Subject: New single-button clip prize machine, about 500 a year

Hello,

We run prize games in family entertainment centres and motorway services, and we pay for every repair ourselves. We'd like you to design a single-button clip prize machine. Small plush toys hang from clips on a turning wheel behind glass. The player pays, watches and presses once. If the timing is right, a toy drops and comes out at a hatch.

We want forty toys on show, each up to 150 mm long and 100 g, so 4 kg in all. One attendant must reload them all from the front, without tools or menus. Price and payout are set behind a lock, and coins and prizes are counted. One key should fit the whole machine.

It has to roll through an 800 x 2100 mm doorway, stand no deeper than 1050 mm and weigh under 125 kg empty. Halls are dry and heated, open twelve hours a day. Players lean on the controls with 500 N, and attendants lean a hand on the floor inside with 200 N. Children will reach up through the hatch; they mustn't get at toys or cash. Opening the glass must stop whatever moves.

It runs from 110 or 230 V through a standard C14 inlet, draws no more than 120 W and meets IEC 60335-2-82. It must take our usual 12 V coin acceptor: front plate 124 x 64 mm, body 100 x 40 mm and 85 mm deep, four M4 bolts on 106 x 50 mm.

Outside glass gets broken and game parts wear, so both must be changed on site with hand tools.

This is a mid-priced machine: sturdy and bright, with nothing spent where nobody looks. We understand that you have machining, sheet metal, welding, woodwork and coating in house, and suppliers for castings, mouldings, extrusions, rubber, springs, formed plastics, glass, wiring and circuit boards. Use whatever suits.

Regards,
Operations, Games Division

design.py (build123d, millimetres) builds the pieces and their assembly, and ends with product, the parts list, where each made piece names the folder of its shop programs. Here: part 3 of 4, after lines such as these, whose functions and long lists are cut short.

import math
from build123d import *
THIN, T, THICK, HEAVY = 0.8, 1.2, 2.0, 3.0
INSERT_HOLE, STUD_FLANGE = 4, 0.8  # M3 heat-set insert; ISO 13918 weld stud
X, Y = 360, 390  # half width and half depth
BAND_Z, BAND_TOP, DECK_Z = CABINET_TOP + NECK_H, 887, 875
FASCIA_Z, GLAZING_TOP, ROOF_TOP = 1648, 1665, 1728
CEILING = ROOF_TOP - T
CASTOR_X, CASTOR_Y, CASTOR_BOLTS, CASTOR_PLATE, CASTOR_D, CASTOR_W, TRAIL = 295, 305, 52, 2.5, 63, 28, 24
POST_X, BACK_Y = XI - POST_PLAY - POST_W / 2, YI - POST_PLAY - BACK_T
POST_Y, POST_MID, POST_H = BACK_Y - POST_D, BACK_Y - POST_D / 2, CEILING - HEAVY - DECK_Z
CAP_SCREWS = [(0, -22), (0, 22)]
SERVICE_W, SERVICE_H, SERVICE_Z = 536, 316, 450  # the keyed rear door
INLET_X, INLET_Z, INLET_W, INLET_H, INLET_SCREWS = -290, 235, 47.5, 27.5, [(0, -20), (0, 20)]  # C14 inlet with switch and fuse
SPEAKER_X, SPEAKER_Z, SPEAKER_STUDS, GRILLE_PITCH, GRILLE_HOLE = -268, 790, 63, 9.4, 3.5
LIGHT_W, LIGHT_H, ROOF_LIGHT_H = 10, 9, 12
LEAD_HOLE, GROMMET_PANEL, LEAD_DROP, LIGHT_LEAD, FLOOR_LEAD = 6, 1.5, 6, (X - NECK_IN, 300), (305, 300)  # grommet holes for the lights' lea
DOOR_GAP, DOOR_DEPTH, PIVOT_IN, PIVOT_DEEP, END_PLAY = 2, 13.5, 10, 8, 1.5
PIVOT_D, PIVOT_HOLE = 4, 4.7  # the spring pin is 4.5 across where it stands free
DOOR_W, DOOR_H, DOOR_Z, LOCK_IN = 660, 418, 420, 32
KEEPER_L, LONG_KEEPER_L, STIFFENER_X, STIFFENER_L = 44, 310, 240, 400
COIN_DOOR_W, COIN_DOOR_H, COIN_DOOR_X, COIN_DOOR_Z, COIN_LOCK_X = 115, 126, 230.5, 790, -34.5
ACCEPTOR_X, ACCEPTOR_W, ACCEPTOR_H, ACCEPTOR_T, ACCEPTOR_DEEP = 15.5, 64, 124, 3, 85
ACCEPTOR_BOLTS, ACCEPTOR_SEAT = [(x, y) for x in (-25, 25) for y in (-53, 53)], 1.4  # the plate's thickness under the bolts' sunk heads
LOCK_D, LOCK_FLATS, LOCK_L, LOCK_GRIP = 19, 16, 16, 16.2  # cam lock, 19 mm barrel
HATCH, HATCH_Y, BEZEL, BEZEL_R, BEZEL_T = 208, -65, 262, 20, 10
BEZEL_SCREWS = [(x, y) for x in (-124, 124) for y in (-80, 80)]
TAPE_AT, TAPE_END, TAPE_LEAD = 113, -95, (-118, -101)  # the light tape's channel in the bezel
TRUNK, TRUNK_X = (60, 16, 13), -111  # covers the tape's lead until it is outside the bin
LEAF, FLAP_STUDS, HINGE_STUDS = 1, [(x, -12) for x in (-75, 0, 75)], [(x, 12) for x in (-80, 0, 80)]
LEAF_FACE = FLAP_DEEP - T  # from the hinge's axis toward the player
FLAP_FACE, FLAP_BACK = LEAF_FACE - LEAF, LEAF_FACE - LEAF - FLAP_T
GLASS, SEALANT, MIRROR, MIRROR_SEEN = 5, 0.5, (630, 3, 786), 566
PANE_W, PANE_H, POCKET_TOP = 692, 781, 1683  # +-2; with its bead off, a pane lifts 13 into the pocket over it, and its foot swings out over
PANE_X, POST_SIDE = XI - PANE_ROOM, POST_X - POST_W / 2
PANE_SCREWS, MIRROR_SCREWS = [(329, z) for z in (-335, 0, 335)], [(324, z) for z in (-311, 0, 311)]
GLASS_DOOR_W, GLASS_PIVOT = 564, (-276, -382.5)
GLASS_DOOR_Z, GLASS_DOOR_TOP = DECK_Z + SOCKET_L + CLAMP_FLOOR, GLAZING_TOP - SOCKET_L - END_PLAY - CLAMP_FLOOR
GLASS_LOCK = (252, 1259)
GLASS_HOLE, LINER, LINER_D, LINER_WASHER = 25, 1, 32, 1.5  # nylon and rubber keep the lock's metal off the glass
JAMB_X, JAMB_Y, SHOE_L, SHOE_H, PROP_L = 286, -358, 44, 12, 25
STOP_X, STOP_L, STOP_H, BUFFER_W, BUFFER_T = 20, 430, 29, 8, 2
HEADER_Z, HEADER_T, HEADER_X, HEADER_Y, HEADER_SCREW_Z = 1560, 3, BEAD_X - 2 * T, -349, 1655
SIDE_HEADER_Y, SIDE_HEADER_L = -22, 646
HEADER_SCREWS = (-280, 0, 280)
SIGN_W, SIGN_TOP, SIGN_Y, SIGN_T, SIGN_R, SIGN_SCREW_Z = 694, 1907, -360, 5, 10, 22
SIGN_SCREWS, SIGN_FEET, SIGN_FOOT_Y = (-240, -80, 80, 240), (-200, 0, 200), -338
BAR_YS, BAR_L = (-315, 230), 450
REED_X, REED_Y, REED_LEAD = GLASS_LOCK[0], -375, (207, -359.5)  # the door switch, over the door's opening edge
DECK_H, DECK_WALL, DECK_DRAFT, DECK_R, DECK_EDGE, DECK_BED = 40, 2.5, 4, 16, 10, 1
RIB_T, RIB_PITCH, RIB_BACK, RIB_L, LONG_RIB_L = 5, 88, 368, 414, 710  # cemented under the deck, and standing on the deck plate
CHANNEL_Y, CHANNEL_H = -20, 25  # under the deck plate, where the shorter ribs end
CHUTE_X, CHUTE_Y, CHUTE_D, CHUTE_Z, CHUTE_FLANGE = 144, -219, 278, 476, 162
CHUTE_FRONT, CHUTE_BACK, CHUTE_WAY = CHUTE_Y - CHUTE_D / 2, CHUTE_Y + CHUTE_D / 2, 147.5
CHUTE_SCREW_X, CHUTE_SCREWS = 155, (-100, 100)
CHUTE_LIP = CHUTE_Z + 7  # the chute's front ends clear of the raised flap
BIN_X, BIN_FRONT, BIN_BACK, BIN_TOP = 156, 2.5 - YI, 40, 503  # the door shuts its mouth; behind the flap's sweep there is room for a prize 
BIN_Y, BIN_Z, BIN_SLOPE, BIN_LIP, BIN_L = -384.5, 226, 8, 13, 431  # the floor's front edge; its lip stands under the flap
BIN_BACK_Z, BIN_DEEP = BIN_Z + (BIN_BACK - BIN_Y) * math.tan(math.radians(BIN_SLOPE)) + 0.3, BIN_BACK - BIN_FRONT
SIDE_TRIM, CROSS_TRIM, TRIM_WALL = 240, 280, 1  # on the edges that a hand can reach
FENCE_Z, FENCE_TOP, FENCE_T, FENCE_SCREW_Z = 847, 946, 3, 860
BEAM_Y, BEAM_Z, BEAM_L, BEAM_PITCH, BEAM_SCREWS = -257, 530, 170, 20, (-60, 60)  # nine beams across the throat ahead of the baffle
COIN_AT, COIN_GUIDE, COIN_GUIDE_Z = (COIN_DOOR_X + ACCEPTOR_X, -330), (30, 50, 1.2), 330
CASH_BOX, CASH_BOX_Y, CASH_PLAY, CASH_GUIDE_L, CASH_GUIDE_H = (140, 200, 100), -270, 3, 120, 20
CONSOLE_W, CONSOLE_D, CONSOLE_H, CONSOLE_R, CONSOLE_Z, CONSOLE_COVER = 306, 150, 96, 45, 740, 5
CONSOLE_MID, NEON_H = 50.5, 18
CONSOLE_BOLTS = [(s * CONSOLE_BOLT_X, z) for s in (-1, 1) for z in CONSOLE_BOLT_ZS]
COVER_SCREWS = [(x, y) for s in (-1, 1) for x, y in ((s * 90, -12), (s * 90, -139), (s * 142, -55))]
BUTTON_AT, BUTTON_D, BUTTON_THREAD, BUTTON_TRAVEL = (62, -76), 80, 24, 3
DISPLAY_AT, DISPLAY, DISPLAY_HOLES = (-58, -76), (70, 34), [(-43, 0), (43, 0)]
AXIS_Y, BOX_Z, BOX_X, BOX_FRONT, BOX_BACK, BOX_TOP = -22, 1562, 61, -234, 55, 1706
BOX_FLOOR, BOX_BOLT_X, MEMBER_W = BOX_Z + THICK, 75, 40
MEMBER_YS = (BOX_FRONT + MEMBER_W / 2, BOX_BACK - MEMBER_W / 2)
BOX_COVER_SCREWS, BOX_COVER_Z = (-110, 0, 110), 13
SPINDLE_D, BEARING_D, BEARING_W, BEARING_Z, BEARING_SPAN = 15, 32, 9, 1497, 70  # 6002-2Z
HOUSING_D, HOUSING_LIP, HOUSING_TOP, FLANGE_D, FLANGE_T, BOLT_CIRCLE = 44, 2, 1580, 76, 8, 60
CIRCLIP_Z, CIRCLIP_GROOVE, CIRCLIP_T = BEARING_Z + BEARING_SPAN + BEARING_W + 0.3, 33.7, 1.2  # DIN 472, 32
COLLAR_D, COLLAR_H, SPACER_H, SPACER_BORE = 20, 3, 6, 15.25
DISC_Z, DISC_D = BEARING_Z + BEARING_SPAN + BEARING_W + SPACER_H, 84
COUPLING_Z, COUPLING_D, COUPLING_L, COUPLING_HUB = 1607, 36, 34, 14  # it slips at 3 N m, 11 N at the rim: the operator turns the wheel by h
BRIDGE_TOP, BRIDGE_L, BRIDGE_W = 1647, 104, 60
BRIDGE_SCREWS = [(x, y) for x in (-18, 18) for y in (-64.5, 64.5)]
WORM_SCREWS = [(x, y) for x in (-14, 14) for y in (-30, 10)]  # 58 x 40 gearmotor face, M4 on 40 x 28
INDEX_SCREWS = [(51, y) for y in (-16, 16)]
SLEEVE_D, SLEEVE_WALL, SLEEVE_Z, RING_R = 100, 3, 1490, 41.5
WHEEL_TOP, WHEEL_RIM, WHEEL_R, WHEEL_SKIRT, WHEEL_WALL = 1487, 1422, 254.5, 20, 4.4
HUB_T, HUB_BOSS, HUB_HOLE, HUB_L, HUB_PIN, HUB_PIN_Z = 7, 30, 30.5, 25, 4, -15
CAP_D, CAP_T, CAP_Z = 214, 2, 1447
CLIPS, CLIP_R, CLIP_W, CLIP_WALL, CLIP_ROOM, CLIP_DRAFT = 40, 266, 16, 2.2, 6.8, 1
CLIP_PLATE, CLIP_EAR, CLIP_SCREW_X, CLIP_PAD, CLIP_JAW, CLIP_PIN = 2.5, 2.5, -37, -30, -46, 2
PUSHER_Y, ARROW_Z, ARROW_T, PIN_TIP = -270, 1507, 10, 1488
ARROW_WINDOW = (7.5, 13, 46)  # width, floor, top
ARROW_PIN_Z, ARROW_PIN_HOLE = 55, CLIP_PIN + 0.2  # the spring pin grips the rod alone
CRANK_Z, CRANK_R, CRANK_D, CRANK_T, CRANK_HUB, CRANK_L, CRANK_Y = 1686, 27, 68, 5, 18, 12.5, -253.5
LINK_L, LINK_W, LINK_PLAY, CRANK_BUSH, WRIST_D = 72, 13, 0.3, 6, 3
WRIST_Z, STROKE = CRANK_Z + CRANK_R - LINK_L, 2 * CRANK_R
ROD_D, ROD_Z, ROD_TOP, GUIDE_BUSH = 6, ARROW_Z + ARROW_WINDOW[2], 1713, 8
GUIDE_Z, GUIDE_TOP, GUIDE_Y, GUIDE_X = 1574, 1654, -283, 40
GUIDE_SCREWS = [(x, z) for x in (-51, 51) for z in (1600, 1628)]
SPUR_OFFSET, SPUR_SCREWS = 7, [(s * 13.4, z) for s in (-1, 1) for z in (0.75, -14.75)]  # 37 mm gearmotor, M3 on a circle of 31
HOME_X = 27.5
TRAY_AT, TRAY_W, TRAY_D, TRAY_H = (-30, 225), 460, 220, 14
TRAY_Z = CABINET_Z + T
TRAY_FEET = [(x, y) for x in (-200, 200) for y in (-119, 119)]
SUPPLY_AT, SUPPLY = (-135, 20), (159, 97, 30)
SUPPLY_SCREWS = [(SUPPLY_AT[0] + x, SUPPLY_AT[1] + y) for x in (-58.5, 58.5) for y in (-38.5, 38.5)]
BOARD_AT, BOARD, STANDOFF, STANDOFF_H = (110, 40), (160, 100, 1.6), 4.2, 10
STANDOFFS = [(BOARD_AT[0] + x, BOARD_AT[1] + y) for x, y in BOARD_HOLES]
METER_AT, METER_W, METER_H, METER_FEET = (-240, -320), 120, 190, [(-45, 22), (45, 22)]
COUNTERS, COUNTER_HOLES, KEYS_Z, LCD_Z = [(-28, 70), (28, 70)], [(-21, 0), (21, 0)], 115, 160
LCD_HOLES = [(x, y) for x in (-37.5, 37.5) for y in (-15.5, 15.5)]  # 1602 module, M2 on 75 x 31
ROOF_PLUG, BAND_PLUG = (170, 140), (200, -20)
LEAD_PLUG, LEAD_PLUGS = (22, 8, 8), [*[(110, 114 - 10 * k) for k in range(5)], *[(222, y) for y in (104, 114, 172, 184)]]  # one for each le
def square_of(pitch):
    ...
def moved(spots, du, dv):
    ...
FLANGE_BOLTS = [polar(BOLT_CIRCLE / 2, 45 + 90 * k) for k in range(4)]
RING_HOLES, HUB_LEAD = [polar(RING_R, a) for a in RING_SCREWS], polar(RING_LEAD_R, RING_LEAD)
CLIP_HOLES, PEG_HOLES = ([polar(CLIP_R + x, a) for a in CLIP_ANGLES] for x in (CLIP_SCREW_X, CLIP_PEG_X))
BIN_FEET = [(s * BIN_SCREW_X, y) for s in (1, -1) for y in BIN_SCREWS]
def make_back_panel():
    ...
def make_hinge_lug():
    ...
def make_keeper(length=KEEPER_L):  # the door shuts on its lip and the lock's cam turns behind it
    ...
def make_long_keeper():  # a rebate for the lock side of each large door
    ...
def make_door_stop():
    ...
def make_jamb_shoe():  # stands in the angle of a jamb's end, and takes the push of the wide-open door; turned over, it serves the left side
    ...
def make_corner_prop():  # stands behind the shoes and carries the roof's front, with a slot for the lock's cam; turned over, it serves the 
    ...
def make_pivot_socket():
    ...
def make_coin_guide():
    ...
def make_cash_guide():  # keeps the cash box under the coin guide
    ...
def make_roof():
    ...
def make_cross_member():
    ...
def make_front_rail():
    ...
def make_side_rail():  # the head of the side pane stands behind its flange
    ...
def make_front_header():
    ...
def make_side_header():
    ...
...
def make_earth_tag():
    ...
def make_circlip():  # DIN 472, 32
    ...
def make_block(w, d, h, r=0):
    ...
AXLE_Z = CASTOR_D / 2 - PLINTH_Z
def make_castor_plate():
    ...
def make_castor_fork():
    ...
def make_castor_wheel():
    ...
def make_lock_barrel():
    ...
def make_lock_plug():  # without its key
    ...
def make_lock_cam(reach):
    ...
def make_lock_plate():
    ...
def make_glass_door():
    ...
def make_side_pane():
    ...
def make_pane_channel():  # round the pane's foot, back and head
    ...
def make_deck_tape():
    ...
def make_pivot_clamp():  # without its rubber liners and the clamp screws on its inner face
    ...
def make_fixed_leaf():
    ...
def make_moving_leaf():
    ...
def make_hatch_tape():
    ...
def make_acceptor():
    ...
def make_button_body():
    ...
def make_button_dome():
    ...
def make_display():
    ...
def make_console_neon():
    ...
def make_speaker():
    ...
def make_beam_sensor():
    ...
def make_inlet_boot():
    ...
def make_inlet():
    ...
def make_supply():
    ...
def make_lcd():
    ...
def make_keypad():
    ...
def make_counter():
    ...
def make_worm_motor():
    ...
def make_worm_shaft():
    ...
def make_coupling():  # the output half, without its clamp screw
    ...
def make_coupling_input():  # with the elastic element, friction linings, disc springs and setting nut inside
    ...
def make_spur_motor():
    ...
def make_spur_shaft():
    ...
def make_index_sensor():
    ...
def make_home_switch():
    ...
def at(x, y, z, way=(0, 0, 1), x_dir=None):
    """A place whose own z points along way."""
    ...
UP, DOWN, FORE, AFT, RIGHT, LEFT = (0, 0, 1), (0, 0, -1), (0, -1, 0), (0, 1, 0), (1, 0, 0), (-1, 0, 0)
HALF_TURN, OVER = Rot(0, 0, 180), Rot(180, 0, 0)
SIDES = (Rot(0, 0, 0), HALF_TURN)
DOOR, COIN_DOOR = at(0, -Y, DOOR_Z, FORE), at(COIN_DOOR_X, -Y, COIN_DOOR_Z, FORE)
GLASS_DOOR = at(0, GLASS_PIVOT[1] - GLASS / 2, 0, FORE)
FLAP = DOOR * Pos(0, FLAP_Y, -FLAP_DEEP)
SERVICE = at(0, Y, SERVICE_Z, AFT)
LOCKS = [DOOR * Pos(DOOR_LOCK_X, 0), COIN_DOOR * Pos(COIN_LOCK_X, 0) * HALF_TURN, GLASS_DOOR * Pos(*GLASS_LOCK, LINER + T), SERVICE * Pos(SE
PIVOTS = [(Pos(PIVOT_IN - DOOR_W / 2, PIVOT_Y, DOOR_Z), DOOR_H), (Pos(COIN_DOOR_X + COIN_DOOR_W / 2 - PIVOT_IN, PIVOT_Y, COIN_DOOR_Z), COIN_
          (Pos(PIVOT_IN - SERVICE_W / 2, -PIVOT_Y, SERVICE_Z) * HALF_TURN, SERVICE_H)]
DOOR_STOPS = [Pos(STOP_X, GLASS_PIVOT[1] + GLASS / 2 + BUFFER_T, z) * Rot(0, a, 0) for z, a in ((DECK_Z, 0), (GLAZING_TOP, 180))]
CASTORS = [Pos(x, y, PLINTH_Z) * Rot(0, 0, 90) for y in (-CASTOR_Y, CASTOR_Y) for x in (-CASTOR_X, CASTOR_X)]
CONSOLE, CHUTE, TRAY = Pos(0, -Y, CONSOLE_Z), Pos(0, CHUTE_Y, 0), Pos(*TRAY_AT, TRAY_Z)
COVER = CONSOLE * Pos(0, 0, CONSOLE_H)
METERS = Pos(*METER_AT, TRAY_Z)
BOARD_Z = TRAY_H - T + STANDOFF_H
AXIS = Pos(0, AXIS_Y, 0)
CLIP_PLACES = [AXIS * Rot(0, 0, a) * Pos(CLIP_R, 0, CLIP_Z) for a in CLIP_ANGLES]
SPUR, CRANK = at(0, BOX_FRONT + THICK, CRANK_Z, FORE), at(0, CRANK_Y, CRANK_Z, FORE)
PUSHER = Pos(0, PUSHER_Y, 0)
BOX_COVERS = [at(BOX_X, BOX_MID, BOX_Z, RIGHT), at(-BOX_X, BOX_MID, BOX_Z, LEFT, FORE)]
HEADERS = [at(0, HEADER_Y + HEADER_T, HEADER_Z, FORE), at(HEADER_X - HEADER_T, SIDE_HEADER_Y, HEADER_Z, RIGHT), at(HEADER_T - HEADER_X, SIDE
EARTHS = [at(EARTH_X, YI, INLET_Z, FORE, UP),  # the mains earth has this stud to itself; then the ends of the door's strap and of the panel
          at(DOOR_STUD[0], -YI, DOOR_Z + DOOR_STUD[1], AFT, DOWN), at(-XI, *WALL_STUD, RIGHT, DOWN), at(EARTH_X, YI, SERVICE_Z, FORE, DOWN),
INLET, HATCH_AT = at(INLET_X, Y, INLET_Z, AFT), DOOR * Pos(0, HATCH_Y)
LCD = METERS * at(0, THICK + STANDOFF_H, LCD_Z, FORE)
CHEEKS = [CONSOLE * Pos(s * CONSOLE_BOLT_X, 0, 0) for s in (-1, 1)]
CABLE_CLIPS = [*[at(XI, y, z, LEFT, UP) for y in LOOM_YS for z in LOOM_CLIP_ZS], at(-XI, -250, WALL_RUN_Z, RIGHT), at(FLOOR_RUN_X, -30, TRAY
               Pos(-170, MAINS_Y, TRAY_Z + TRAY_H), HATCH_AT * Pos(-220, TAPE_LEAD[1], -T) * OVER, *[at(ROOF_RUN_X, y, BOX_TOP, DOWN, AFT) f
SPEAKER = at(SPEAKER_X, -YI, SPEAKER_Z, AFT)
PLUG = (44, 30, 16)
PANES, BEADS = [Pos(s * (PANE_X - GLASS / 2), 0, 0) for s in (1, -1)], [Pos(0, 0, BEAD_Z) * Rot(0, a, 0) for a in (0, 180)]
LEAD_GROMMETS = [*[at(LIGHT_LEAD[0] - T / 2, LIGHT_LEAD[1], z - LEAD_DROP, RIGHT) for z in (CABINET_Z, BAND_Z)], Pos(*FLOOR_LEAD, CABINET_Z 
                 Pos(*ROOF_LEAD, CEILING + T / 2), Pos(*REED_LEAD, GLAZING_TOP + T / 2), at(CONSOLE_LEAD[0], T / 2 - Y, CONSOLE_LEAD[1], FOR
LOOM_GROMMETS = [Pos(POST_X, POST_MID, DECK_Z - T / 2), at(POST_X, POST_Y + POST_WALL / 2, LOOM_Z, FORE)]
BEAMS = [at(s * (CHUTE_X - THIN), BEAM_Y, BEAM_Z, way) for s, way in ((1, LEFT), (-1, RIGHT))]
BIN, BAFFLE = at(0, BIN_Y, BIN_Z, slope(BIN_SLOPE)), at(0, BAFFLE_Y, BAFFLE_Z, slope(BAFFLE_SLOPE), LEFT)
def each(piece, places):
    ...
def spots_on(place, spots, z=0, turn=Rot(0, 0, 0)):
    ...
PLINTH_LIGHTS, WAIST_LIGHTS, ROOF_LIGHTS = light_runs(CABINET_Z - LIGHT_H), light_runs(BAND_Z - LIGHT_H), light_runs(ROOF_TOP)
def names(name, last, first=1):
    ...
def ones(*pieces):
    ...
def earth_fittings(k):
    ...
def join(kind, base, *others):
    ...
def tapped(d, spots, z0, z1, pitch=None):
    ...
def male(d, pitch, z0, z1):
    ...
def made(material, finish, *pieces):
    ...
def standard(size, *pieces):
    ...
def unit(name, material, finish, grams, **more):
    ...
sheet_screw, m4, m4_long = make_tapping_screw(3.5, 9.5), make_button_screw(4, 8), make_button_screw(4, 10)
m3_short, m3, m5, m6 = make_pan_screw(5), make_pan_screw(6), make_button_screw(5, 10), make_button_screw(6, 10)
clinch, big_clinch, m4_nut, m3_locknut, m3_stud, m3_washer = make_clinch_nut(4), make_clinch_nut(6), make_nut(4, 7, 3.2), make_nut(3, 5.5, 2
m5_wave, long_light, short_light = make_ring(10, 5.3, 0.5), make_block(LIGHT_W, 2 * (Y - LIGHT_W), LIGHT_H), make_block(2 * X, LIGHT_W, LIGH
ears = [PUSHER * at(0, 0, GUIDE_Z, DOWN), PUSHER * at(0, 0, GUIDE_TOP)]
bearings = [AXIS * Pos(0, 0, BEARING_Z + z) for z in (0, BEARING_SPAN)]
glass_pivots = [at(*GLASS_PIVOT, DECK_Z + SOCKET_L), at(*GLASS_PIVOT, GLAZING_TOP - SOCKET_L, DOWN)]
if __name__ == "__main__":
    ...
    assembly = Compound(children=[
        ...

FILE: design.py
        *each(big_clinch, [s for x in (POST_X, -POST_X) for s in spots_on(Pos(x, POST_MID), CAP_SCREWS, CEILING - HEAVY, OVER)]),  # Post nut
        Pos(0, BACK_Y, DECK_Z) * make_back_panel(),  # Back panel-1
        *each(make_hinge_lug(), [pivot * Pos(0, 0, z) for pivot, h in PIVOTS for z in (-h / 2 - HEAVY, h / 2 + END_PLAY)]),  # Hinge lug
        *each(make_dowel(PIVOT_D, 8, 2.4), [pivot * Pos(0, 0, z) for pivot, h in PIVOTS for z in (-h / 2 - HEAVY, h / 2 + END_PLAY + HEAVY - 8)]),  # Hinge pin
        COIN_DOOR * HALF_TURN * Pos(COIN_DOOR_W / 2 + DOOR_GAP, 0) * make_keeper(),  # Keeper-1
        *each(make_long_keeper(), [DOOR * Pos(DOOR_W / 2 + DOOR_GAP, 0), SERVICE * Pos(SERVICE_W / 2 + DOOR_GAP, 0)]),  # Long keeper
        *each(make_door_stop(), DOOR_STOPS),  # Door stop
        *each(make_block(STOP_L, BUFFER_T, BUFFER_W), [stop * Pos(0, -BUFFER_T / 2, STOP_H - BUFFER_W) for stop in DOOR_STOPS]),  # Door buffer
        *each(make_jamb_shoe(), [Pos(0, 0, z) * Rot(0, a, 0) for z in (DECK_Z + SHOE_H / 2, GLAZING_TOP - SHOE_H / 2) for a in (0, 180)]),  # Jamb shoe
        *each(make_corner_prop(), [Pos(0, 0, (DECK_Z + GLAZING_TOP) / 2) * Rot(0, a, 0) for a in (0, 180)]),  # Corner prop
        Pos(*COIN_AT, COIN_GUIDE_Z) * make_coin_guide(),  # Coin guide-1
        Pos(COIN_AT[0], CASH_BOX_Y, TRAY_Z) * make_cash_guide(),  # Cash box guide-1
        SERVICE * make_service_panel(),  # Service panel-1
        *each(make_castor_plate(), CASTORS),  # Castor plate
        *each(make_castor_fork(), CASTORS),  # Castor fork
        *each(make_castor_wheel(), [c * at(-TRAIL, 0, AXLE_Z, AFT) for c in CASTORS]),  # Castor wheel
        *each(make_button_screw(6, 12), [s for c in CASTORS for s in spots_on(c, square_of(CASTOR_BOLTS), -CASTOR_PLATE, OVER)]),  # Castor screw, thread lock
        *each(long_light, PLINTH_LIGHTS[0]),  # Plinth side light
        *each(short_light, PLINTH_LIGHTS[1]),  # Plinth end light
        *each(long_light, WAIST_LIGHTS[0]),  # Waist side light
        *each(short_light, WAIST_LIGHTS[1]),  # Waist end light
        *each(make_block(LIGHT_W, 2 * (Y - LIGHT_W), ROOF_LIGHT_H), ROOF_LIGHTS[0]),  # Roof side light
        *each(make_block(2 * X, LIGHT_W, ROOF_LIGHT_H), ROOF_LIGHTS[1]),  # Roof end light

        DOOR * make_lower_door(),  # Lower door-1
        DOOR * Pos(STIFFENER_X, 0, -T) * make_door_stiffener(),  # Door stiffener-1
        HATCH_AT * Pos(TRUNK_X, TAPE_LEAD[1], -T) * make_trunking(),  # Lead cover-1
        HATCH_AT * make_bezel(),  # Bezel-1
        HATCH_AT * Pos(0, 0, BEZEL_T) * make_bezel_face(),  # Bezel face-1
        HATCH_AT * make_hatch_tape(),  # Hatch light-1
        *each(make_insert(5), spots_on(HATCH_AT, BEZEL_SCREWS, 0, OVER)),  # Bezel insert
        *each(m3, spots_on(HATCH_AT, BEZEL_SCREWS, -T, OVER)),  # Bezel screw
        FLAP * make_fixed_leaf(),  # Flap hinge fixed leaf-1
        FLAP * make_moving_leaf(),  # Flap hinge moving leaf-1
        FLAP * make_flap(),  # Flap-1
        *each(make_clinch_stud(3, 12), spots_on(FLAP, FLAP_STUDS, LEAF_FACE, OVER)),  # Flap stud
        *each(m3_washer, spots_on(FLAP, FLAP_STUDS, FLAP_BACK, OVER)),  # Flap washer
        *each(m3_locknut, spots_on(FLAP, FLAP_STUDS, FLAP_BACK - 0.5, OVER)),  # Flap nut

        *each(m3_stud, spots_on(FLAP, HINGE_STUDS, LEAF_FACE, OVER)),  # Hinge stud
        *each(m3_washer, spots_on(FLAP, HINGE_STUDS, FLAP_FACE, OVER)),  # Hinge washer
        *each(m3_locknut, spots_on(FLAP, HINGE_STUDS, FLAP_FACE - 0.5, OVER)),  # Hinge nut
        COIN_DOOR * make_coin_door(),  # Coin door-1
        COIN_DOOR * Pos(ACCEPTOR_X, 0) * make_acceptor(),  # Coin acceptor-1
        *each(make_carriage_bolt(), spots_on(COIN_DOOR * Pos(ACCEPTOR_X, 0), ACCEPTOR_BOLTS, ACCEPTOR_SEAT)),  # Acceptor screw
        *each(m4_nut, spots_on(COIN_DOOR * Pos(ACCEPTOR_X, 0), ACCEPTOR_BOLTS, -T, OVER)),  # Acceptor nut
        *each(make_lock_barrel(), LOCKS),  # Lock barrel
        *each(make_lock_plug(), LOCKS),  # Lock plug
        *each(make_nut(LOCK_D, 22, 3), [lock * Pos(0, 0, -z) * OVER for lock, z in zip(LOCKS, (T, T, T + GLASS + 2 * LINER + LINER_WASHER, T))]),  # Lock nut
        *each(make_lock_cam(35), [lock * Pos(0, 0, -LOCK_GRIP) for lock in (*LOCKS[:2], LOCKS[3])]),  # Lock cam
        LOCKS[2] * Pos(0, 0, -LOCK_GRIP) * make_lock_cam(45),  # Long lock cam-1
        *each(make_ring(12, 4.3, 1), [lock * Pos(0, 0, -LOCK_GRIP - 2) * OVER for lock in LOCKS]),  # Cam washer
        *each(m4, [lock * Pos(0, 0, -LOCK_GRIP - 3) * OVER for lock in LOCKS]),  # Cam screw, thread lock
        LOCKS[2] * make_lock_plate(),  # Lock plate-1
        GLASS_DOOR * Pos(GLASS_DOOR_W / 2 + LINER / 2, GLASS_LOCK[1], -GLASS) * make_block(LINER, LINER_D, GLASS),  # Lock pad-1
        *each(make_lock_liner(), [GLASS_DOOR * Pos(*GLASS_LOCK), GLASS_DOOR * Pos(*GLASS_LOCK, -GLASS) * OVER]),  # Lock liner
        GLASS_DOOR * Pos(*GLASS_LOCK, -GLASS - LINER) * OVER * make_ring(LINER_D, LOCK_D + 0.2, LINER_WASHER),  # Lock washer-1

        GLASS_DOOR * make_glass_door(),  # Glass door-1
        *each(make_pivot_clamp(), [glass_pivots[0], glass_pivots[1] * Pos(0, 0, END_PLAY)]),  # Pivot clamp
        *each(make_pivot_socket(), glass_pivots),  # Pivot socket
        Pos(REED_X, GLASS_PIVOT[1] + GLASS, GLASS_DOOR_TOP - 6) * make_block(25, GLASS, 6, 1),  # Door magnet-1
        Pos(REED_X, REED_Y, FASCIA_Z) * make_block(28, 8, GLAZING_TOP - FASCIA_Z, 1),  # Door switch-1
        *each(make_side_pane(), PANES),  # Side pane
        *each(make_pane_channel(), PANES),  # Pane channel
        Pos(0, BACK_Y - MIRROR[1] / 2, DECK_Z + 2) * make_block(*MIRROR),  # Mirror-1
        *each(make_pane_bead(), BEADS),  # Pane bead
        *each(make_mirror_bead(), BEADS),  # Mirror bead
        *each(sheet_screw, [b * at(x, POST_Y - THIN, z, FORE) for b in BEADS for x, z in PANE_SCREWS]),  # Pane bead screw
        *each(sheet_screw, [b * at(POST_SIDE - THIN, y, z, LEFT) for b in BEADS for y, z in MIRROR_SCREWS]),  # Mirror bead screw
        Pos(0, 0, DECK_Z) * make_left_corner(),  # Left corner-1
        Pos(0, 0, DECK_Z) * make_right_corner(),  # Right corner-1
        Pos(0, 0, DECK_Z) * make_deck_tape(),  # Deck foam tape-1
        Pos(0, 0, DECK_Z + DECK_BED) * make_deck(),  # Deck-1
        *each(make_deck_rib(), [Pos(k * RIB_PITCH, RIB_BACK, DECK_Z) for k in range(-2, 3)]),  # Deck rib
        *each(make_long_deck_rib(), [Pos(k * RIB_PITCH, RIB_BACK, DECK_Z) for k in (-3, 3)]),  # Long deck rib
        CHUTE * Pos(0, 0, FENCE_Z) * make_fence(),  # Fence-1
        *each(sheet_screw, [CHUTE * side * at(CHUTE_X - THIN - FENCE_T, y, FENCE_SCREW_Z, LEFT) for side in SIDES for y in CHUTE_SCREWS]),  # Fence screw

        *each(make_chute_side(), [CHUTE * side * Pos(0, 0, CHUTE_Z) for side in SIDES]),  # Chute side
        Pos(0, CHUTE_FRONT, CHUTE_LIP) * make_chute_front(),  # Chute front-1
        Pos(0, CHUTE_BACK, CHUTE_Z) * HALF_TURN * make_chute_back(),  # Chute back-1
        BAFFLE * make_baffle(),  # Baffle-1
        Pos(0, 0, TRAY_Z) * make_right_bin_side(),  # Right bin side-1
        Pos(0, 0, TRAY_Z) * make_left_bin_side(),  # Left bin side-1
        BIN * make_bin_floor(),  # Bin floor-1
        Pos(0, BIN_BACK, BIN_BACK_Z) * HALF_TURN * make_bin_back(),  # Bin back-1
        Pos(0, BIN_FRONT + BIN_DEEP / 2, BIN_TOP) * make_bin_top(),  # Bin top-1
        *each(sheet_screw, [Pos(x, y, TRAY_Z + THIN) for x, y in BIN_FEET]),  # Bin screw
        *each(make_edge_trim(SIDE_TRIM), [CHUTE * side * at(CHUTE_X, 0, CHUTE_Z, UP, AFT) for side in SIDES]),  # Side trim
        *each(make_edge_trim(CROSS_TRIM), [BIN * Pos(0, -BIN_LIP, THIN) * Rot(-90, 0, 0), BAFFLE, Pos(0, CHUTE_BACK, CHUTE_Z) * HALF_TURN]),  # Cross trim
        *each(sheet_screw, [CHUTE * side * Pos(CHUTE_SCREW_X, y, DECK_Z + THIN) for side in SIDES for y in CHUTE_SCREWS]),  # Chute screw
        *each(make_beam_sensor(), BEAMS),  # Prize sensor
        *each(m3, [beam * Pos(y, 0, -THIN) * OVER for beam in BEAMS for y in BEAM_SCREWS]),  # Prize sensor screw
        Pos(COIN_AT[0], CASH_BOX_Y, TRAY_Z) * make_cash_box(),  # Cash box-1

        CONSOLE * make_console_shell(),  # Console shell-1
        CONSOLE * make_console_floor(),  # Console floor-1
        COVER * Pos(0, 0, -T) * make_console_frame(),  # Console frame-1
        COVER * make_console_cover(),  # Console cover-1
        CONSOLE * at(0, T - CONSOLE_D, CONSOLE_MID, AFT) * make_diffuser(),  # Diffuser-1
        CONSOLE * Pos(0, 0, CONSOLE_MID) * make_console_neon(),  # Console light-1
        CONSOLE * Pos(0, 30 - CONSOLE_D, T) * make_block(150, 12, 5),  # Console lamp-1
        *each(make_console_cheek(), [c * Pos(0, -T) for c in CHEEKS]),  # Console cheek
        *each(clinch, [CONSOLE * at(x, -T - HEAVY, z, FORE) for x, z in CONSOLE_BOLTS]),  # Console nut
        *each(m4_long, [CONSOLE * at(x, T + THICK, z, AFT) for x, z in CONSOLE_BOLTS]),  # Console screw, thread lock
        *each(sheet_screw, spots_on(COVER, COVER_SCREWS, CONSOLE_COVER)),  # Cover screw
        COVER * Pos(*BUTTON_AT, CONSOLE_COVER) * make_button_body(),  # Play button body-1
        COVER * Pos(*BUTTON_AT, CONSOLE_COVER) * make_button_dome(),  # Play button dome-1
        COVER * Pos(*BUTTON_AT) * OVER * make_nut(BUTTON_THREAD, 32, 8),  # Play button nut-1
        COVER * Pos(*DISPLAY_AT) * make_display(),  # Credit display-1
        *each(make_insert(4), spots_on(COVER * Pos(*DISPLAY_AT), DISPLAY_HOLES, 0, OVER)),  # Display insert
        *each(m3_short, spots_on(COVER * Pos(*DISPLAY_AT), DISPLAY_HOLES, -1.6, OVER)),  # Display screw
        SPEAKER * Pos(0, 0, STUD_FLANGE + 0.5) * make_speaker(),  # Speaker-1
        *each(m3_stud, spots_on(SPEAKER, square_of(SPEAKER_STUDS))),  # Speaker stud
        *each(m3_washer, spots_on(SPEAKER, square_of(SPEAKER_STUDS), STUD_FLANGE)),  # Speaker washer
        *each(m3_locknut, spots_on(SPEAKER, square_of(SPEAKER_STUDS), STUD_FLANGE + 3.5)),  # Speaker nut

        Pos(0, 0, ROOF_TOP) * make_roof(),  # Roof-1
        *each(make_cross_member(), [Pos(0, y, BOX_TOP) for y in MEMBER_YS]),  # Cross member
        *each(big_clinch, [Pos(x, y, BOX_TOP + THICK) for y in MEMBER_YS for x in (-BOX_BOLT_X, BOX_BOLT_X)]),  # Member nut
        Pos(0, 0, GLAZING_TOP) * make_front_rail(),  # Front rail-1
        *each(make_side_rail(), [Pos(0, SIDE_HEADER_Y, POCKET_TOP) * side for side in SIDES]),  # Side rail
        HEADERS[0] * make_front_header(),  # Front header-1
        *each(make_side_header(), HEADERS[1:]),  # Side header
        *each(sheet_screw, [HEADERS[0] * Pos(x, HEADER_SCREW_Z - HEADER_Z) * OVER for x in HEADER_SCREWS]),  # Header screw
        *each(m6, [s for x in (POST_X, -POST_X) for s in spots_on(Pos(x, POST_MID), CAP_SCREWS, ROOF_TOP)]),  # Roof screw
        *each(make_block(BAR_L, 17, 7, 1), [Pos(0, y, CEILING - 7) for y in BAR_YS]),  # Ceiling light
        at(0, SIGN_Y + SIGN_T, ROOF_TOP, FORE) * make_sign(),  # Sign-1
        Pos(0, SIGN_Y + SIGN_T, ROOF_TOP) * make_sign_bracket(),  # Sign bracket-1
        *each(make_ring(9, 4.3, 0.5), [at(x, SIGN_Y, ROOF_TOP + SIGN_SCREW_Z, FORE) for x in SIGN_SCREWS]),  # Sign spring washer
        *each(m4_long, [at(x, SIGN_Y - 0.5, ROOF_TOP + SIGN_SCREW_Z, FORE) for x in SIGN_SCREWS]),  # Sign screw
        *each(clinch, [at(x, SIGN_Y + SIGN_T + THICK, ROOF_TOP + SIGN_SCREW_Z, AFT) for x in SIGN_SCREWS]),  # Sign bracket nut
        *each(m4, [Pos(x, SIGN_FOOT_Y, ROOF_TOP + THICK) for x in SIGN_FEET]),  # Sign foot screw
        *each(clinch, [at(x, SIGN_FOOT_Y, CEILING, DOWN) for x in SIGN_FEET]),  # Sign nut

        AXIS * Pos(0, 0, BOX_Z) * make_cradle(),  # Drive cradle-1
        *each(m6, [at(x, y, BOX_TOP - THICK, DOWN) for y in MEMBER_YS for x in (-BOX_BOLT_X, BOX_BOLT_X)]),  # Cradle screw, thread lock
        *each(clinch, [at(x, BOX_FRONT + THICK, z, AFT) for x, z in GUIDE_SCREWS]),  # Guide nut
        *each(make_clinch_nut(3), spots_on(AXIS, RING_HOLES, BOX_FLOOR)),  # Sleeve nut
        *each(make_box_cover(), BOX_COVERS),  # Drive cover
        *each(sheet_screw, [c * Pos(y, BOX_COVER_Z, T) for c in BOX_COVERS for y in BOX_COVER_SCREWS]),  # Drive cover screw
        AXIS * Pos(0, 0, BEARING_Z) * make_housing(),  # Bearing housing-1
        *each(m5, spots_on(AXIS, FLANGE_BOLTS, BOX_Z, OVER)),  # Housing screw, thread lock
        *each(make_ring(BEARING_D, 21, BEARING_W), bearings),  # Bearing outer ring
        *each(make_ring(20.4, SPINDLE_D, BEARING_W), bearings),  # Bearing inner ring
        AXIS * Pos(0, 0, CIRCLIP_Z) * make_circlip(),  # Circlip-1
        AXIS * Pos(0, 0, BEARING_Z) * make_spindle(),  # Spindle-1
        AXIS * Pos(0, 0, BEARING_Z + BEARING_W) * make_long_spacer(),  # Long spacer-1
        AXIS * Pos(0, 0, BEARING_Z + BEARING_W) * make_outer_spacer(),  # Outer spacer-1
        *each(make_short_spacer(), [AXIS * Pos(0, 0, z) for z in (DISC_Z - SPACER_H, DISC_Z + THICK)]),  # Short spacer
        AXIS * Pos(0, 0, DISC_Z) * make_index_disc(),  # Index disc-1
        AXIS * Pos(0, 0, DISC_Z + THICK + SPACER_H) * make_nut(12, 18, 10.8, 3.6),  # Spindle nut-1
        AXIS * Pos(0, 0, BOX_FLOOR) * make_index_sensor(),  # Index encoder sensor-1
        *each(make_pan_screw(10), spots_on(AXIS, INDEX_SCREWS, BOX_Z, OVER)),  # Index sensor screw
        *each(m3_locknut, spots_on(AXIS, INDEX_SCREWS, BOX_FLOOR + 3)),  # Index sensor nut
        AXIS * Pos(0, 0, COUPLING_Z) * make_coupling(),  # Coupling-1
        AXIS * Pos(0, 0, COUPLING_Z) * make_coupling_input(),  # Coupling input half-1
        AXIS * Pos(0, 0, BOX_FLOOR) * make_bridge(),  # Motor bridge-1
        *each(clinch, spots_on(AXIS, BRIDGE_SCREWS, BOX_FLOOR + HEAVY)),  # Bridge nut
        *each(m4, spots_on(AXIS, BRIDGE_SCREWS, BOX_Z, OVER)),  # Bridge screw, thread lock
        AXIS * Pos(0, 0, BRIDGE_TOP) * make_worm_motor(),  # Carousel motor-1
        AXIS * Pos(0, 0, BRIDGE_TOP) * make_worm_shaft(),  # Carousel motor shaft-1
        *each(m4, spots_on(AXIS, WORM_SCREWS, BRIDGE_TOP - HEAVY, OVER)),  # Carousel motor screw, thread lock
        AXIS * Pos(0, 0, SLEEVE_Z + 15) * make_ring(HOUSING_D + 4, HOUSING_D + 0.2, 45),  # Hub light-1
        AXIS * Pos(0, 0, SLEEVE_Z) * make_sleeve(),  # Hub sleeve-1
        AXIS * Pos(0, 0, BOX_Z - HEADER_T) * make_sleeve_ring(),  # Sleeve ring-1
        *each(make_pan_screw(8), spots_on(AXIS, RING_HOLES, BOX_Z - HEADER_T, OVER)),  # Sleeve screw, nylon patch
        AXIS * Pos(0, 0, WHEEL_TOP) * make_hub(),  # Hub-1
        AXIS * at(-HUB_BOSS / 2, 0, WHEEL_TOP + HUB_PIN_Z, RIGHT) * make_dowel(HUB_PIN, HUB_BOSS, 2.4),  # Hub pin-1
        AXIS * Pos(0, 0, WHEEL_TOP) * make_wheel(),  # Carousel disc-1
        *each(make_ring(10, 5.3, 1), spots_on(AXIS, FLANGE_BOLTS, WHEEL_TOP - WHEEL_WALL, OVER)),  # Hub washer
        *each(m5_wave, spots_on(AXIS, FLANGE_BOLTS, WHEEL_TOP - WHEEL_WALL - 1, OVER)),  # Hub spring washer
        *each(make_button_screw(5, 12), spots_on(AXIS, FLANGE_BOLTS, WHEEL_TOP - WHEEL_WALL - 1.5, OVER)),  # Hub screw, nylon patch
        AXIS * Pos(0, 0, CAP_Z) * make_mirror_cap(),  # Mirror cap-1
        AXIS * Pos(0, 0, CAP_Z - CAP_T) * OVER * m5_wave,  # Cap spring washer-1
        AXIS * Pos(0, 0, CAP_Z - CAP_T - 0.5) * OVER * m5,  # Cap screw-1
        *each(make_clip_base(), CLIP_PLACES),  # Clip base
        *each(make_clip_lever(), CLIP_PLACES),  # Clip lever
        *each(make_clip_spring(), CLIP_PLACES),  # Clip spring
        *each(make_dowel(CLIP_PIN, CLIP_W, 1.1), [c * at(0, -CLIP_W / 2, 0, AFT) for c in CLIP_PLACES]),  # Clip pin
        *each(make_tapping_screw(2.9, 13), spots_on(AXIS, CLIP_HOLES, WHEEL_RIM - WHEEL_WALL, OVER)),  # Clip screw

        SPUR * make_spur_motor(),  # Pusher motor-1
        SPUR * make_spur_shaft(),  # Pusher motor shaft-1
        *each(m3_short, spots_on(SPUR, SPUR_SCREWS, THICK)),  # Pusher motor screw, thread lock
        SPUR * Pos(HOME_X, 0, THICK) * make_home_switch(),  # Home switch-1
        *each(make_nut(8, 13, 4), [SPUR * Pos(HOME_X, 0, z) * Rot(0, 0, 30) for z in (THICK, -4)]),  # Home switch nut
        CRANK * make_crank(),  # Crank-1
        CRANK * at(0, 8.5, -(CRANK_L + CRANK_T) / 2, AFT) * make_set_screw(),  # Crank set screw, thread lock-1
        CRANK * Pos(0, CRANK_R) * make_crank_bush(),  # Crank bush-1
        CRANK * Pos(0, CRANK_R, HEAVY + 2 * LINK_PLAY) * m4,  # Crank screw, thread lock-1
        CRANK * Pos(0, CRANK_R, LINK_PLAY) * make_link(),  # Link-1
        PUSHER * Pos(0, 0, GUIDE_Z) * make_guide(),  # Rod guide-1
        *each(m4, [at(x, BOX_FRONT - THICK, z, FORE) for x, z in GUIDE_SCREWS]),  # Guide screw, thread lock
        *each(make_flanged_bush(), ears),  # Guide bush
        *each(make_push_on_ring(), [e * Pos(0, 0, -THICK) * OVER for e in ears]),  # Bush ring
        PUSHER * Pos(0, 0, ROD_Z) * make_rod(),  # Pusher rod-1
        PUSHER * Pos(0, 0, WRIST_Z) * make_crosshead(),  # Crosshead-1
        PUSHER * at(0, -10, WRIST_Z, AFT) * make_dowel(WRIST_D, 28),  # Wrist pin-1
        PUSHER * Pos(0, 0, ARROW_Z) * make_arrow(),  # Arrow-1
        PUSHER * at(0, -ARROW_T / 2, ARROW_Z + ARROW_PIN_Z, AFT) * make_dowel(CLIP_PIN, ARROW_T, 1.1),  # Arrow pin-1
        PUSHER * Pos(0, 0, ARROW_Z + ARROW_WINDOW[1]) * make_pusher_pin(),  # Pusher pin-1
        PUSHER * Pos(0, 0, ROD_Z - SPRING_FITTED) * make_overload_spring(),  # Overload spring-1

        TRAY * make_tray(),  # Tray-1
        *each(sheet_screw, spots_on(TRAY, TRAY_FEET, T)),  # Tray screw
        TRAY * Pos(*SUPPLY_AT, TRAY_H) * make_supply(),  # Power supply-1
        *each(make_ring(6.2, 3.1, 0.8), spots_on(TRAY, SUPPLY_SCREWS, TRAY_H - T, OVER)),  # Supply lock washer
        *each(make_pan_screw(4), spots_on(TRAY, SUPPLY_SCREWS, TRAY_H - T - 0.8, OVER)),  # Supply screw
        *each(make_ring(STANDOFF, 3, STANDOFF_H), spots_on(TRAY, STANDOFFS, TRAY_H - T)),  # Standoff
        TRAY * Pos(*BOARD_AT, BOARD_Z) * make_main_board(),  # Main board-1
        *each(m3, spots_on(TRAY, STANDOFFS, BOARD_Z + BOARD[2])),  # Board screw
        METERS * make_meter_bracket(),  # Meter bracket-1
        *each(sheet_screw, spots_on(METERS, METER_FEET, THICK)),  # Meter bracket screw
        *each(make_counter(), [METERS * at(x, THICK, z, FORE) for x, z in COUNTERS]),  # Counter
        *each(m3, [s for x, z in COUNTERS for s in spots_on(METERS * at(x, 0, z, FORE), COUNTER_HOLES)]),  # Counter screw
        METERS * at(0, 0, KEYS_Z, FORE) * make_keypad(),  # Settings keypad-1
        LCD * make_lcd(),  # Settings display-1
        *each(make_hex_standoff(), spots_on(LCD, LCD_HOLES)),  # Settings standoff
        *each(make_pan_screw(5, 2), spots_on(LCD, LCD_HOLES, STANDOFF_H + THICK) + spots_on(LCD, LCD_HOLES, -1.6, OVER)),  # Settings screw
        INLET * make_inlet(),  # Mains inlet-1
        INLET * make_inlet_boot(),  # Inlet boot-1
        *each(make_countersunk_screw(3, 10), spots_on(INLET, INLET_SCREWS, 3)),  # Inlet screw
        *each(m3_locknut, spots_on(INLET, INLET_SCREWS, -T, OVER)),  # Inlet nut
        *each(make_weld_stud(4, 10), EARTHS),  # Earth stud
        *each(make_ring(9, 4.3, 0.8), [e * Pos(0, 0, STUD_FLANGE) for e in EARTHS]),  # Earth washer
        *each(make_earth_tag(), [e * Pos(0, 0, STUD_FLANGE + 0.8) for e in EARTHS]),  # Earth tag
        *each(make_ring(7.6, 4.1, 0.9), [e * Pos(0, 0, STUD_FLANGE + 1.6) for e in EARTHS]),  # Earth lock washer
        *each(m4_nut, [e * Pos(0, 0, STUD_FLANGE + 2.5) for e in EARTHS]),  # Earth nut
        *each(make_block(*PLUG, 2), [Pos(*ROOF_PLUG, CEILING - PLUG[2]), Pos(*BAND_PLUG, DECK_Z - T - CHANNEL_H - PLUG[2])]),  # Loom connector
        *each(make_block(*LEAD_PLUG, 1), [Pos(x, y, CEILING - LEAD_PLUG[2]) for x, y in LEAD_PLUGS]),  # Lead connector
        *each(make_grommet(4, LEAD_HOLE, 9, 1.5), [g * Pos(0, 0, GROMMET_PANEL / 2) for g in LEAD_GROMMETS]),  # Lead grommet
        AXIS * Pos(*HUB_LEAD, BOX_FLOOR) * make_grommet(4, LEAD_HOLE, 8.8, 1.2, THICK),  # Hub grommet-1
        *each(make_loom_grommet(), [g * Pos(0, 0, GROMMET_PANEL / 2) for g in LOOM_GROMMETS]),  # Loom grommet
        *each(make_cable_clip(), CABLE_CLIPS),  # Cable clip
    ])

    WHITE = "#d5dde0 paint"
    CASTOR = "swivel castor with brake, 63 x 28 PU, plate 66 x 66, 60 kg"
    LOCK, PIVOT, HINGE = "cam lock 19 x 16, keyed alike", "glass door pivot clamp for 5 mm glass, rubber lined, with clamp screws, pin 5 x 10", "piano hinge 200 x 40 x 1, zinc-plated steel"

    BUTTON = "illuminated dome push button 80 mm, 12 V LED, microswitch"
    WORM = "worm gear motor 12 V 5.6 rpm, 2.45 N m, 710:1, 58 x 40, shaft 8 mm"
    SLIP = "friction slip coupling with elastic element 36 x 34, clamp hubs 8 and 8, set to 3 N m"
    SPUR_NAME = "spur gear motor 37 mm with Hall encoder, 12 V, 100 rpm, 0.35 N m"
    pieces = {
        **made("steel DC01", WHITE, "Plinth", "Castor rail", "Neck half", "Cabinet floor", "Cabinet front", "Cabinet rear", "Cabinet top", "Band floor", "Band front", "Band rear",
               "Backing channel", "Deck plate", "Post cap", "Back panel", "Hinge lug", "Keeper", "Door stop", "Service panel", "Lower door", "Coin door", "Roof", "Cross member",
               "Front rail", "Side rail", "Pane bead", "Mirror bead", "Sign bracket", "Drive cradle", "Drive cover", "Rod guide", "Long keeper", "Door stiffener", "Jamb shoe", "Cash box guide",
               "Corner prop", "Deck channel"),
        **made("mild steel S235", WHITE, "Right post", "Left post", "Coin guide", "Pivot socket"),
        **made("steel DC01", "black paint", "Console shell", "Console floor", "Console frame", "Console cheek"),
        **made("steel DC01", "zinc steel", "Motor bridge", "Index disc"),
        **made("galvanised steel DX51D", "zinc steel", "Chute side", "Chute front", "Chute back", "Baffle", "Right bin side", "Left bin side", "Bin floor", "Bin back", "Bin top", "Cash box", "Tray", "Meter bracket"),
        **made("acrylic", "clear", "Left corner", "Right corner", "Fence", "Sleeve ring"),
        **made("acrylic", "#8f6fd0 plastic", "Front header", "Side header"),
        **made("acrylic", "#cfcbdc plastic", "Sign"),
        **made("acrylic", "#fff200 plastic", "Bezel"),
        **made("acrylic", "#d5dde0 plastic", "Bezel face"),
        **made("acrylic", "#c6d3d6 plastic", "Flap"),
        **made("acrylic", "#e3c3e6 plastic", "Console cover"),
        **made("acrylic", "#10f0f0 plastic", "Diffuser"),
        **made("acrylic", "#1e8cff plastic", "Hub sleeve"),
        **made("acrylic", "#b0103c plastic", "Arrow"),
        **made("acrylic", "chrome", "Mirror cap"),
        **made("ABS", "white plastic", "Deck", "Deck rib", "Long deck rib", "Carousel disc"),
        **made("acetal (POM)", "white plastic", "Clip base", "Clip lever", "Crosshead"),
        **made("spring steel", "steel", "Clip spring", "Overload spring"),
        **made("aluminium 6061-T6", "aluminium", "Bearing housing", "Hub", "Long spacer", "Short spacer", "Outer spacer"),
        **made("steel C45", "steel", "Spindle"),
        **made("stainless steel 303", "stainless steel", "Pusher rod", "Pusher pin"),
        **made("free-cutting steel 11SMnPb30", "zinc steel", "Crank", "Crank bush"),
        **made("brass C260", "brass", "Link"),
        **made("FR4", "green", "Main board"),
        **standard("TAPPING 3.5x9.5", "Fence screw", "Chute screw", "Bin screw", "Cover screw", "Header screw", "Drive cover screw", "Tray screw", "Meter bracket screw", "Pane bead screw", "Mirror bead screw"),
        **standard("TAPPING 2.9x13", "Clip screw"),
        **standard("ISO7045 M2x5", "Settings screw"),
        **standard("ISO7045 M3x4", "Supply screw"),  # they may enter the supply's base by 2 at most
        **standard("ISO7045 M3x5", "Display screw", "Pusher motor screw, thread lock"),
        **standard("ISO7045 M3x6", "Prize sensor screw", "Bezel screw", "Board screw", "Counter screw"),
        **standard("ISO7045 M3x8", "Sleeve screw, nylon patch"),  # bought with the patch: liquid thread lock would crack the plastic that these and the hub's screws clamp
        **standard("ISO7045 M3x10", "Index sensor screw"),
        **standard("ISO7380 M4x8", "Cam screw, thread lock", "Sign foot screw", "Bridge screw, thread lock", "Guide screw, thread lock", "Carousel motor screw, thread lock", "Crank screw, thread lock"),
        **standard("ISO7380 M4x10", "Sign screw", "Console screw, thread lock"),
        **standard("ISO7380 M5x10", "Housing screw, thread lock", "Cap screw"),
        **standard("ISO7380 M5x12", "Hub screw, nylon patch"),
        **standard("ISO7380 M6x10", "Roof screw", "Cradle screw, thread lock"),
        **standard("ISO7380 M6x12", "Castor screw, thread lock"),
        **standard("ISO10642 M3x10", "Inlet screw"),
        **standard("ISO4026 M4x6", "Crank set screw, thread lock"),
        **standard("ISO4032 M4", "Acceptor nut", "Earth nut"),
        **standard("ISO4035 M8x1", "Home switch nut"),
        **standard("ISO10511 M3", "Speaker nut", "Flap nut", "Hinge nut", "Index sensor nut", "Inlet nut"),
        **standard("ISO7040 M12", "Spindle nut"),
        **standard("ISO7089 M3", "Speaker washer", "Flap washer", "Hinge washer"),
        **standard("ISO7089 M4", "Earth washer"),
        **standard("ISO7089 M5", "Hub washer"),
        **standard("DIN137 M4", "Sign spring washer"),
        **standard("DIN137 M5", "Hub spring washer", "Cap spring washer"),
        **standard("CLINCH M3", "Sleeve nut"),
        **standard("CLINCH M4", "Console nut", "Sign nut", "Sign bracket nut", "Guide nut", "Bridge nut"),
        **standard("CLINCH M6", "Member nut", "Castor nut", "Post nut"),
        **standard("STUD M3x12", "Flap stud"),
        **standard("INSERT M3x4", "Display insert"),
        **standard("INSERT M3x5", "Bezel insert"),
        **standard("STANDOFF M3x10", "Standoff"),
        **standard("BEARING 6002", "Bearing outer ring", "Bearing inner ring"),
        "Hinge pin": unit("spring pin 4 x 8", "spring steel", "blackened steel", 0.5),
        "Clip pin": unit("coiled spring pin 2 x 16, light duty", "spring steel", "steel", 0.2),  # ISO 8751, for plastics
        "Arrow pin": unit("coiled spring pin 2 x 10", "spring steel", "steel", 0.16),
        "Wrist pin": unit("grooved pin 3 x 28, grooved over half its length, ISO 8741", "steel", "steel", 1.5),
        "Guide bush": unit("flanged plain bush 6 x 8 x 6, flange 12, plastic", "PA6", "dark grey plastic", 0.3),
        "Bush ring": unit("push-on retaining ring for 8 mm", "spring steel", "blackened steel", 0.3),
        "Settings standoff": unit("hexagon standoff M2 x 10, female-female, 4 across flats, brass", "brass", "brass", 0.98, threads=tapped(2, [(0, 0)], 0, STANDOFF_H, 0.4)),
        "Supply lock washer": unit("spring lock washer M3, DIN 127 B, 3.1 x 6.2 x 0.8", "zinc steel", "zinc steel", 0.11),
        "Earth lock washer": unit("spring lock washer M4, DIN 127 B, 4.1 x 7.6 x 0.9", "zinc steel", "zinc steel", 0.19),
        "Hub pin": unit("spring pin 4 x 30", "spring steel", "blackened steel", 1.9),
        "Circlip": unit("bore circlip DIN 472 32 x 1.2, groove 33.7 x 1.3", "spring steel", "blackened steel", 2.2, flexible=True),
        **{name: unit("weld stud M3 x 10, ISO 13918 PT, steel 4.8", "steel", "steel", 0.6, threads=male(3, 0.5, STUD_FLANGE, 10)) for name in ("Speaker stud", "Hinge stud")},
        "Earth stud": unit("weld stud M4 x 10, ISO 13918 PT, steel 4.8", "steel", "steel", 1, threads=male(4, 0.7, STUD_FLANGE, 10)),  # masked for coating
        "Earth tag": unit("ring terminal M4, 1.5 mm2", "tinned copper", "tin", 1),
        "Castor plate": unit(CASTOR, "zinc steel", "zinc steel", 130),
        "Castor fork": unit(CASTOR, "zinc steel", "blackened steel", 170),
        "Castor wheel": unit(CASTOR, "polyurethane", "#7a1622 plastic", 85),
        "Lock barrel": unit(LOCK, "zinc", "#8a1626 paint", 18, threads=male(LOCK_D, 1, 0, -LOCK_L)),
        "Lock plug": unit(LOCK, "zinc", "chrome", 16, threads=tapped(4, [(0, 0)], -LOCK_GRIP - 1.8, 6 - LOCK_GRIP)),
        "Lock nut": unit("panel nut M19 x 1", "zinc steel", "zinc steel", 3, threads=tapped(LOCK_D, [(0, 0)], 0, 3, 1)),
        "Lock cam": unit("lock cam 35, square hole 7", "zinc steel", "zinc steel", 9),
        "Long lock cam": unit("lock cam 45, square hole 7", "zinc steel", "zinc steel", 12),
        "Cam washer": unit("large or penny washer ISO7093 M4, 12 x 1, zinc steel", "zinc steel", "zinc steel", 0.8),
        "Lock liner": unit("nylon shoulder washer 19.2 x 32 x 1, shoulder 21.2 x 2.4", "PA6", "black plastic", 0.8),
        "Lock washer": unit("flat washer 19.2 x 32 x 1.5", "zinc steel", "blackened steel", 6),
        "Lock pad": unit(f"self-adhesive rubber strip {GLASS} x {LINER}, {LINER_D} long", "rubber", "black rubber", 0.2),
        "Door buffer": unit(f"self-adhesive silicone strip {BUFFER_W} x {BUFFER_T}, {STOP_L} long", "silicone", "white plastic", 8),
        "Lead cover": unit("self-adhesive mini trunking 16 x 13 with an end cap, 60 long", "PVC", "white plastic", 4),
        "Acceptor screw": unit("carriage bolt M4 x 8, square neck, nickel plated", "steel", "nickel", 1.4, threads=male(4, 0.7, -1.3, -8)),
        "Lock plate": unit("glass door lock escutcheon plate, 19 mm hole", "steel", "black paint", 12),
        "Glass door": unit("toughened glass pane 564 x 742.5 x 5, drilled", "glass", "clear", 5240),
        "Side pane": unit(f"toughened glass pane {PANE_W} x {PANE_H} x {GLASS}", "glass", "clear", 6755),
        "Pane channel": unit("silicone U channel for 5 mm glass, 8 x 8, 2160 long", "silicone", "clear", 78),
        "Deck foam tape": unit("double-sided foam tape 6 x 1, 3400 long", "foam", "white plastic", 4),
        "Lead grommet": unit("rubber grommet for a 6 mm hole, 6 x 4, 1.5 mm panel", "rubber", "black rubber", 0.23),
        "Hub grommet": unit("rubber grommet for a 6 mm hole, 6 x 4, 2 mm panel", "rubber", "black rubber", 0.2),
        "Loom grommet": unit("oval rubber grommet for a 24 x 48 slot, clear 19 x 43, 1.5 mm panel", "rubber", "black rubber", 3.5),
        "Cable clip": unit("self-adhesive cable clip, releasable, for bundles to 10 mm, base 19 x 19", "PA6", "white plastic", 1.2),
        "Side trim": unit(f"self-adhesive edge trim 3 x 6, {SIDE_TRIM} long", "PVC", "black plastic", 4),
        "Cross trim": unit(f"self-adhesive edge trim 3 x 6, {CROSS_TRIM} long", "PVC", "black plastic", 5),
        "Inlet boot": unit("insulating boot for a switched IEC inlet", "rubber", "black rubber", 16),
        "Mirror": unit("safety-backed mirror glass 630 x 786 x 3", "glass", "chrome", 3710),
        "Pivot clamp": unit(PIVOT, "zinc", WHITE, 150),
        "Flap hinge fixed leaf": unit(HINGE, "zinc steel", "zinc steel", 55),
        "Flap hinge moving leaf": unit(HINGE, "zinc steel", "zinc steel", 38),
        "Door magnet": unit("self-adhesive actuating magnet 25 x 6 x 5", "ABS", "white plastic", 3),
        "Door switch": unit("self-adhesive reed door switch, 0.5 A, for a gap to 12", "ABS", "white plastic", 5),
        **{f"{place} {run} light": unit(f"LED neon strip 12 V {length * 6 / 1000:.1f} W, {colour}, {length} long", "silicone", f"{code} plastic", round(length * 0.1))
           for place, colour, code in (("Plinth", "magenta", "#ff10f0"), ("Waist", "cyan", "#10f0f0"), ("Roof", "magenta", "#ff10f0")) for run, length in (("side", 2 * (Y - LIGHT_W)), ("end", 2 * X))},
        "Console light": unit("LED neon strip 12 V 3.5 W, magenta, 580 long", "silicone", "#ff10f0 plastic", 95),
        "Console lamp": unit("LED module 12 V 1.5 W, 150 long", "PVC", "white plastic", 12),
        "Hatch light": unit("flexible LED tape 12 V 3 W, yellow, 640 long", "silicone", "#fff200 plastic", 11),
        "Hub light": unit("LED tape ring 12 V 3 W, blue", "silicone", "#1e8cff plastic", 14),
        "Ceiling light": unit("LED bar 12 V 7 W, white, 450 long", "aluminium", "white plastic", 75),
        "Coin acceptor": unit("electronic coin acceptor 12 V, front plate 124 x 64", "ABS", "chrome", 290),
        "Play button body": unit(BUTTON, "PC", "#b9a6f5 plastic", 55, threads=male(BUTTON_THREAD, 2, 0, -30)),
        "Play button dome": unit(BUTTON, "PC", "#6f7dff plastic", 12),
        "Play button nut": unit("push button ring nut M24 x 2", "PA6", "black plastic", 4, threads=tapped(BUTTON_THREAD, [(0, 0)], 0, 8, 2)),
        "Credit display": unit("four-digit LED display module 5 V 0.5 W", "FR4", "#9fa9c4 plastic", 28),
        "Speaker": unit("full-range loudspeaker 78 x 78 x 37, 8 ohm, 10 W", "zinc steel", "black paint", 178),
        "Prize sensor": unit(f"infrared light barrier bar 12 V, 9 beams, {BEAM_L} long", "ABS", "black plastic", 35, threads=tapped(3, [(x, 0) for x in BEAM_SCREWS], 0, 7)),
        "Index encoder sensor": unit("slotted optical encoder sensor 5 to 24 V, gap 5", "PBT", "black plastic", 6),
        "Home switch": unit("inductive proximity switch M8 x 1, 12 V, range 2 mm", "nickel brass", "nickel", 14, threads=male(8, 1, -22, 13)),
        "Coupling": unit(SLIP, "steel", "steel", 55),
        "Coupling input half": unit(SLIP, "steel", "steel", 100),
        "Carousel motor": unit(WORM, "zinc alloy", "zinc steel", 390, threads=tapped(4, WORM_SCREWS, 0, 6)),
        "Carousel motor shaft": unit(WORM, "steel", "steel", 14),
        "Pusher motor": unit(SPUR_NAME, "steel", "zinc steel", 170, threads=tapped(3, SPUR_SCREWS, 0, -4)),
        "Pusher motor shaft": unit(SPUR_NAME, "steel", "steel", 7),
        "Power supply": unit("enclosed power supply 12 V 150 W, 12.5 A, 159 x 97 x 30, with terminal cover", "aluminium", "aluminium", 480, threads=tapped(3, moved(SUPPLY_SCREWS, -SUPPLY_AT[0], -SUPPLY_AT[1]), 0, 5)),
        "Mains inlet": unit("IEC appliance inlet with switch and fuse, C14, 10 A, screwed", "PA6", "black plastic", 28),
        "Settings display": unit("LCD module with I2C backpack 1602, 16 x 2, 80 x 36, 5 V", "FR4", "#2848d0 plastic", 35),
        "Settings keypad": unit("self-adhesive membrane keypad, 3 keys, 55 x 20", "PET", "dark grey plastic", 2),
        "Counter": unit("electromechanical pulse counter 12 V, 7 digits", "ABS", "black plastic", 45, threads=tapped(3, COUNTER_HOLES, 0, -7)),
        "Loom connector": unit("keyed wire-to-wire connector pair, 16 ways, 9 A, on an adhesive base", "PA6", "white plastic", 22),
        "Lead connector": unit("keyed wire-to-wire connector pair, 2 to 6 ways, 3 A, on an adhesive base", "PA6", "white plastic", 1.5),
    }

    clips, posts = range(1, CLIPS + 1), ones("Right post", "Left post")
    cam_fittings = {k: [cam, f"Cam washer-{k}", f"Cam screw, thread lock-{k}"] for k, cam in enumerate(("Lock cam-1", "Lock cam-2", "Long lock cam-1", "Lock cam-3"), 1)}
    ribs = [*names("Deck rib", 5), *names("Long deck rib", 2)]
    bodies = {
        "frame": ["Plinth-1"],
        "worm shaft": ones("Carousel motor shaft", "Coupling input half"),
        "carousel": [*ones("Carousel disc", "Spindle", "Long spacer", "Index disc", "Spindle nut", "Coupling", "Hub", "Hub pin", "Mirror cap", "Cap screw", "Cap spring washer"),
                     *names("Bearing inner ring", 2), *names("Short spacer", 2), *names("Hub washer", 4), *names("Hub spring washer", 4), *names("Hub screw, nylon patch", 4),
                     *[c for name in ("Clip base", "Clip pin", "Clip screw", "Clip spring") for c in names(name, CLIPS)]],
        "crank": ones("Crank", "Pusher motor shaft", "Crank set screw, thread lock", "Crank bush", "Crank screw, thread lock"),
        "link": ones("Link"),
        "pusher": ones("Pusher rod", "Crosshead", "Wrist pin", "Arrow", "Arrow pin", "Overload spring"),
        "pin": ones("Pusher pin"),
        **{f"lever {k}": [f"Clip lever-{k}"] for k in clips},
        "lower door": [*ones("Lower door", "Door stiffener", "Lead cover", "Bezel", "Bezel face", "Hatch light", "Flap hinge fixed leaf", "Lock barrel", "Lock nut"), *names("Bezel screw", 4), *names("Bezel insert", 4),
                       *names("Hinge stud", 3), *names("Hinge washer", 3), *names("Hinge nut", 3), "Earth stud-2", *earth_fittings(2), "Lead grommet-7", "Cable clip-8"],
        "flap": [*ones("Flap", "Flap hinge moving leaf"), *names("Flap stud", 3), *names("Flap washer", 3), *names("Flap nut", 3)],
        "coin door": [*ones("Coin door", "Coin acceptor"), *names("Acceptor screw", 4), *names("Acceptor nut", 4), "Lock barrel-2", "Lock nut-2"],
        "glass door": [*ones("Glass door", "Lock plate", "Lock pad", "Lock washer", "Door magnet"), *names("Pivot clamp", 2), *names("Lock liner", 2), "Lock barrel-3", "Lock nut-3"],
        "service panel": ["Service panel-1", "Lock barrel-4", "Lock nut-4", "Earth stud-5", *earth_fittings(5)],
        **{f"lock {k}": [f"Lock plug-{k}", *fittings] for k, fittings in cam_fittings.items()},
        "button": ones("Play button dome"),
        **{f"fork {k}": [f"Castor fork-{k}"] for k in range(1, 5)},
        **{f"wheel {k}": [f"Castor wheel-{k}"] for k in range(1, 5)},
    }

    joins = [
        # the steel shell is stitch and spot welded, ground flush and then powder coated
        *join("weld", "Plinth-1", *names("Castor rail", 2), *names("Neck half", 2)),
        *join("weld", "Cabinet floor-1", *names("Neck half", 2), "Cabinet front-1", "Cabinet rear-1", "Cash box guide-1"),
        *join("weld", "Cabinet front-1", "Cabinet rear-1", *names("Hinge lug", 2), "Long keeper-1"),
        *join("weld", "Cabinet top-1", "Cabinet front-1", "Cabinet rear-1", "Coin guide-1", *names("Neck half", 4, 3)),
        *join("weld", "Band floor-1", *names("Neck half", 4, 3), "Band front-1", "Band rear-1"),
        *join("weld", "Band front-1", "Band rear-1", *names("Hinge lug", 4, 3), "Keeper-1", "Pivot socket-1", *names("Speaker stud", 4)),
        *[j for piece in ones("Band front", "Band floor", "Deck plate") for j in join("weld", piece, *names("Backing channel", 2))],
        *join("weld", "Deck plate-1", "Band front-1", "Band rear-1", *posts, "Door stop-1", "Pivot socket-1", *names("Jamb shoe", 2), *names("Corner prop", 2), "Deck channel-1"),
        *[j for k, post in enumerate(posts, 1) for j in join("weld", post, f"Post cap-{k}", "Back panel-1")],
        *join("weld", "Roof-1", *names("Cross member", 2), "Front rail-1", "Pivot socket-2", *names("Side rail", 2)),
        *join("weld", "Front rail-1", "Door stop-2", "Pivot socket-2", *names("Jamb shoe", 4, 3)),
        *join("weld", "Cabinet rear-1", "Earth stud-1", "Earth stud-3", "Earth stud-4", *names("Hinge lug", 6, 5), "Long keeper-2"),
        *join("weld", "Service panel-1", "Earth stud-5"),
        *join("weld", "Lower door-1", "Door stiffener-1", "Earth stud-2", *names("Hinge stud", 3)),
        *join("weld", "Console shell-1", "Console floor-1", "Console frame-1"),
        *[j for piece in ones("Console shell", "Console floor", "Console frame") for j in join("weld", piece, *names("Console cheek", 2))],
        *[j for k in (1, 2) for j in join("weld", f"Chute side-{k}", *ones("Chute front", "Chute back", "Baffle"))],  # spot welds, left bare
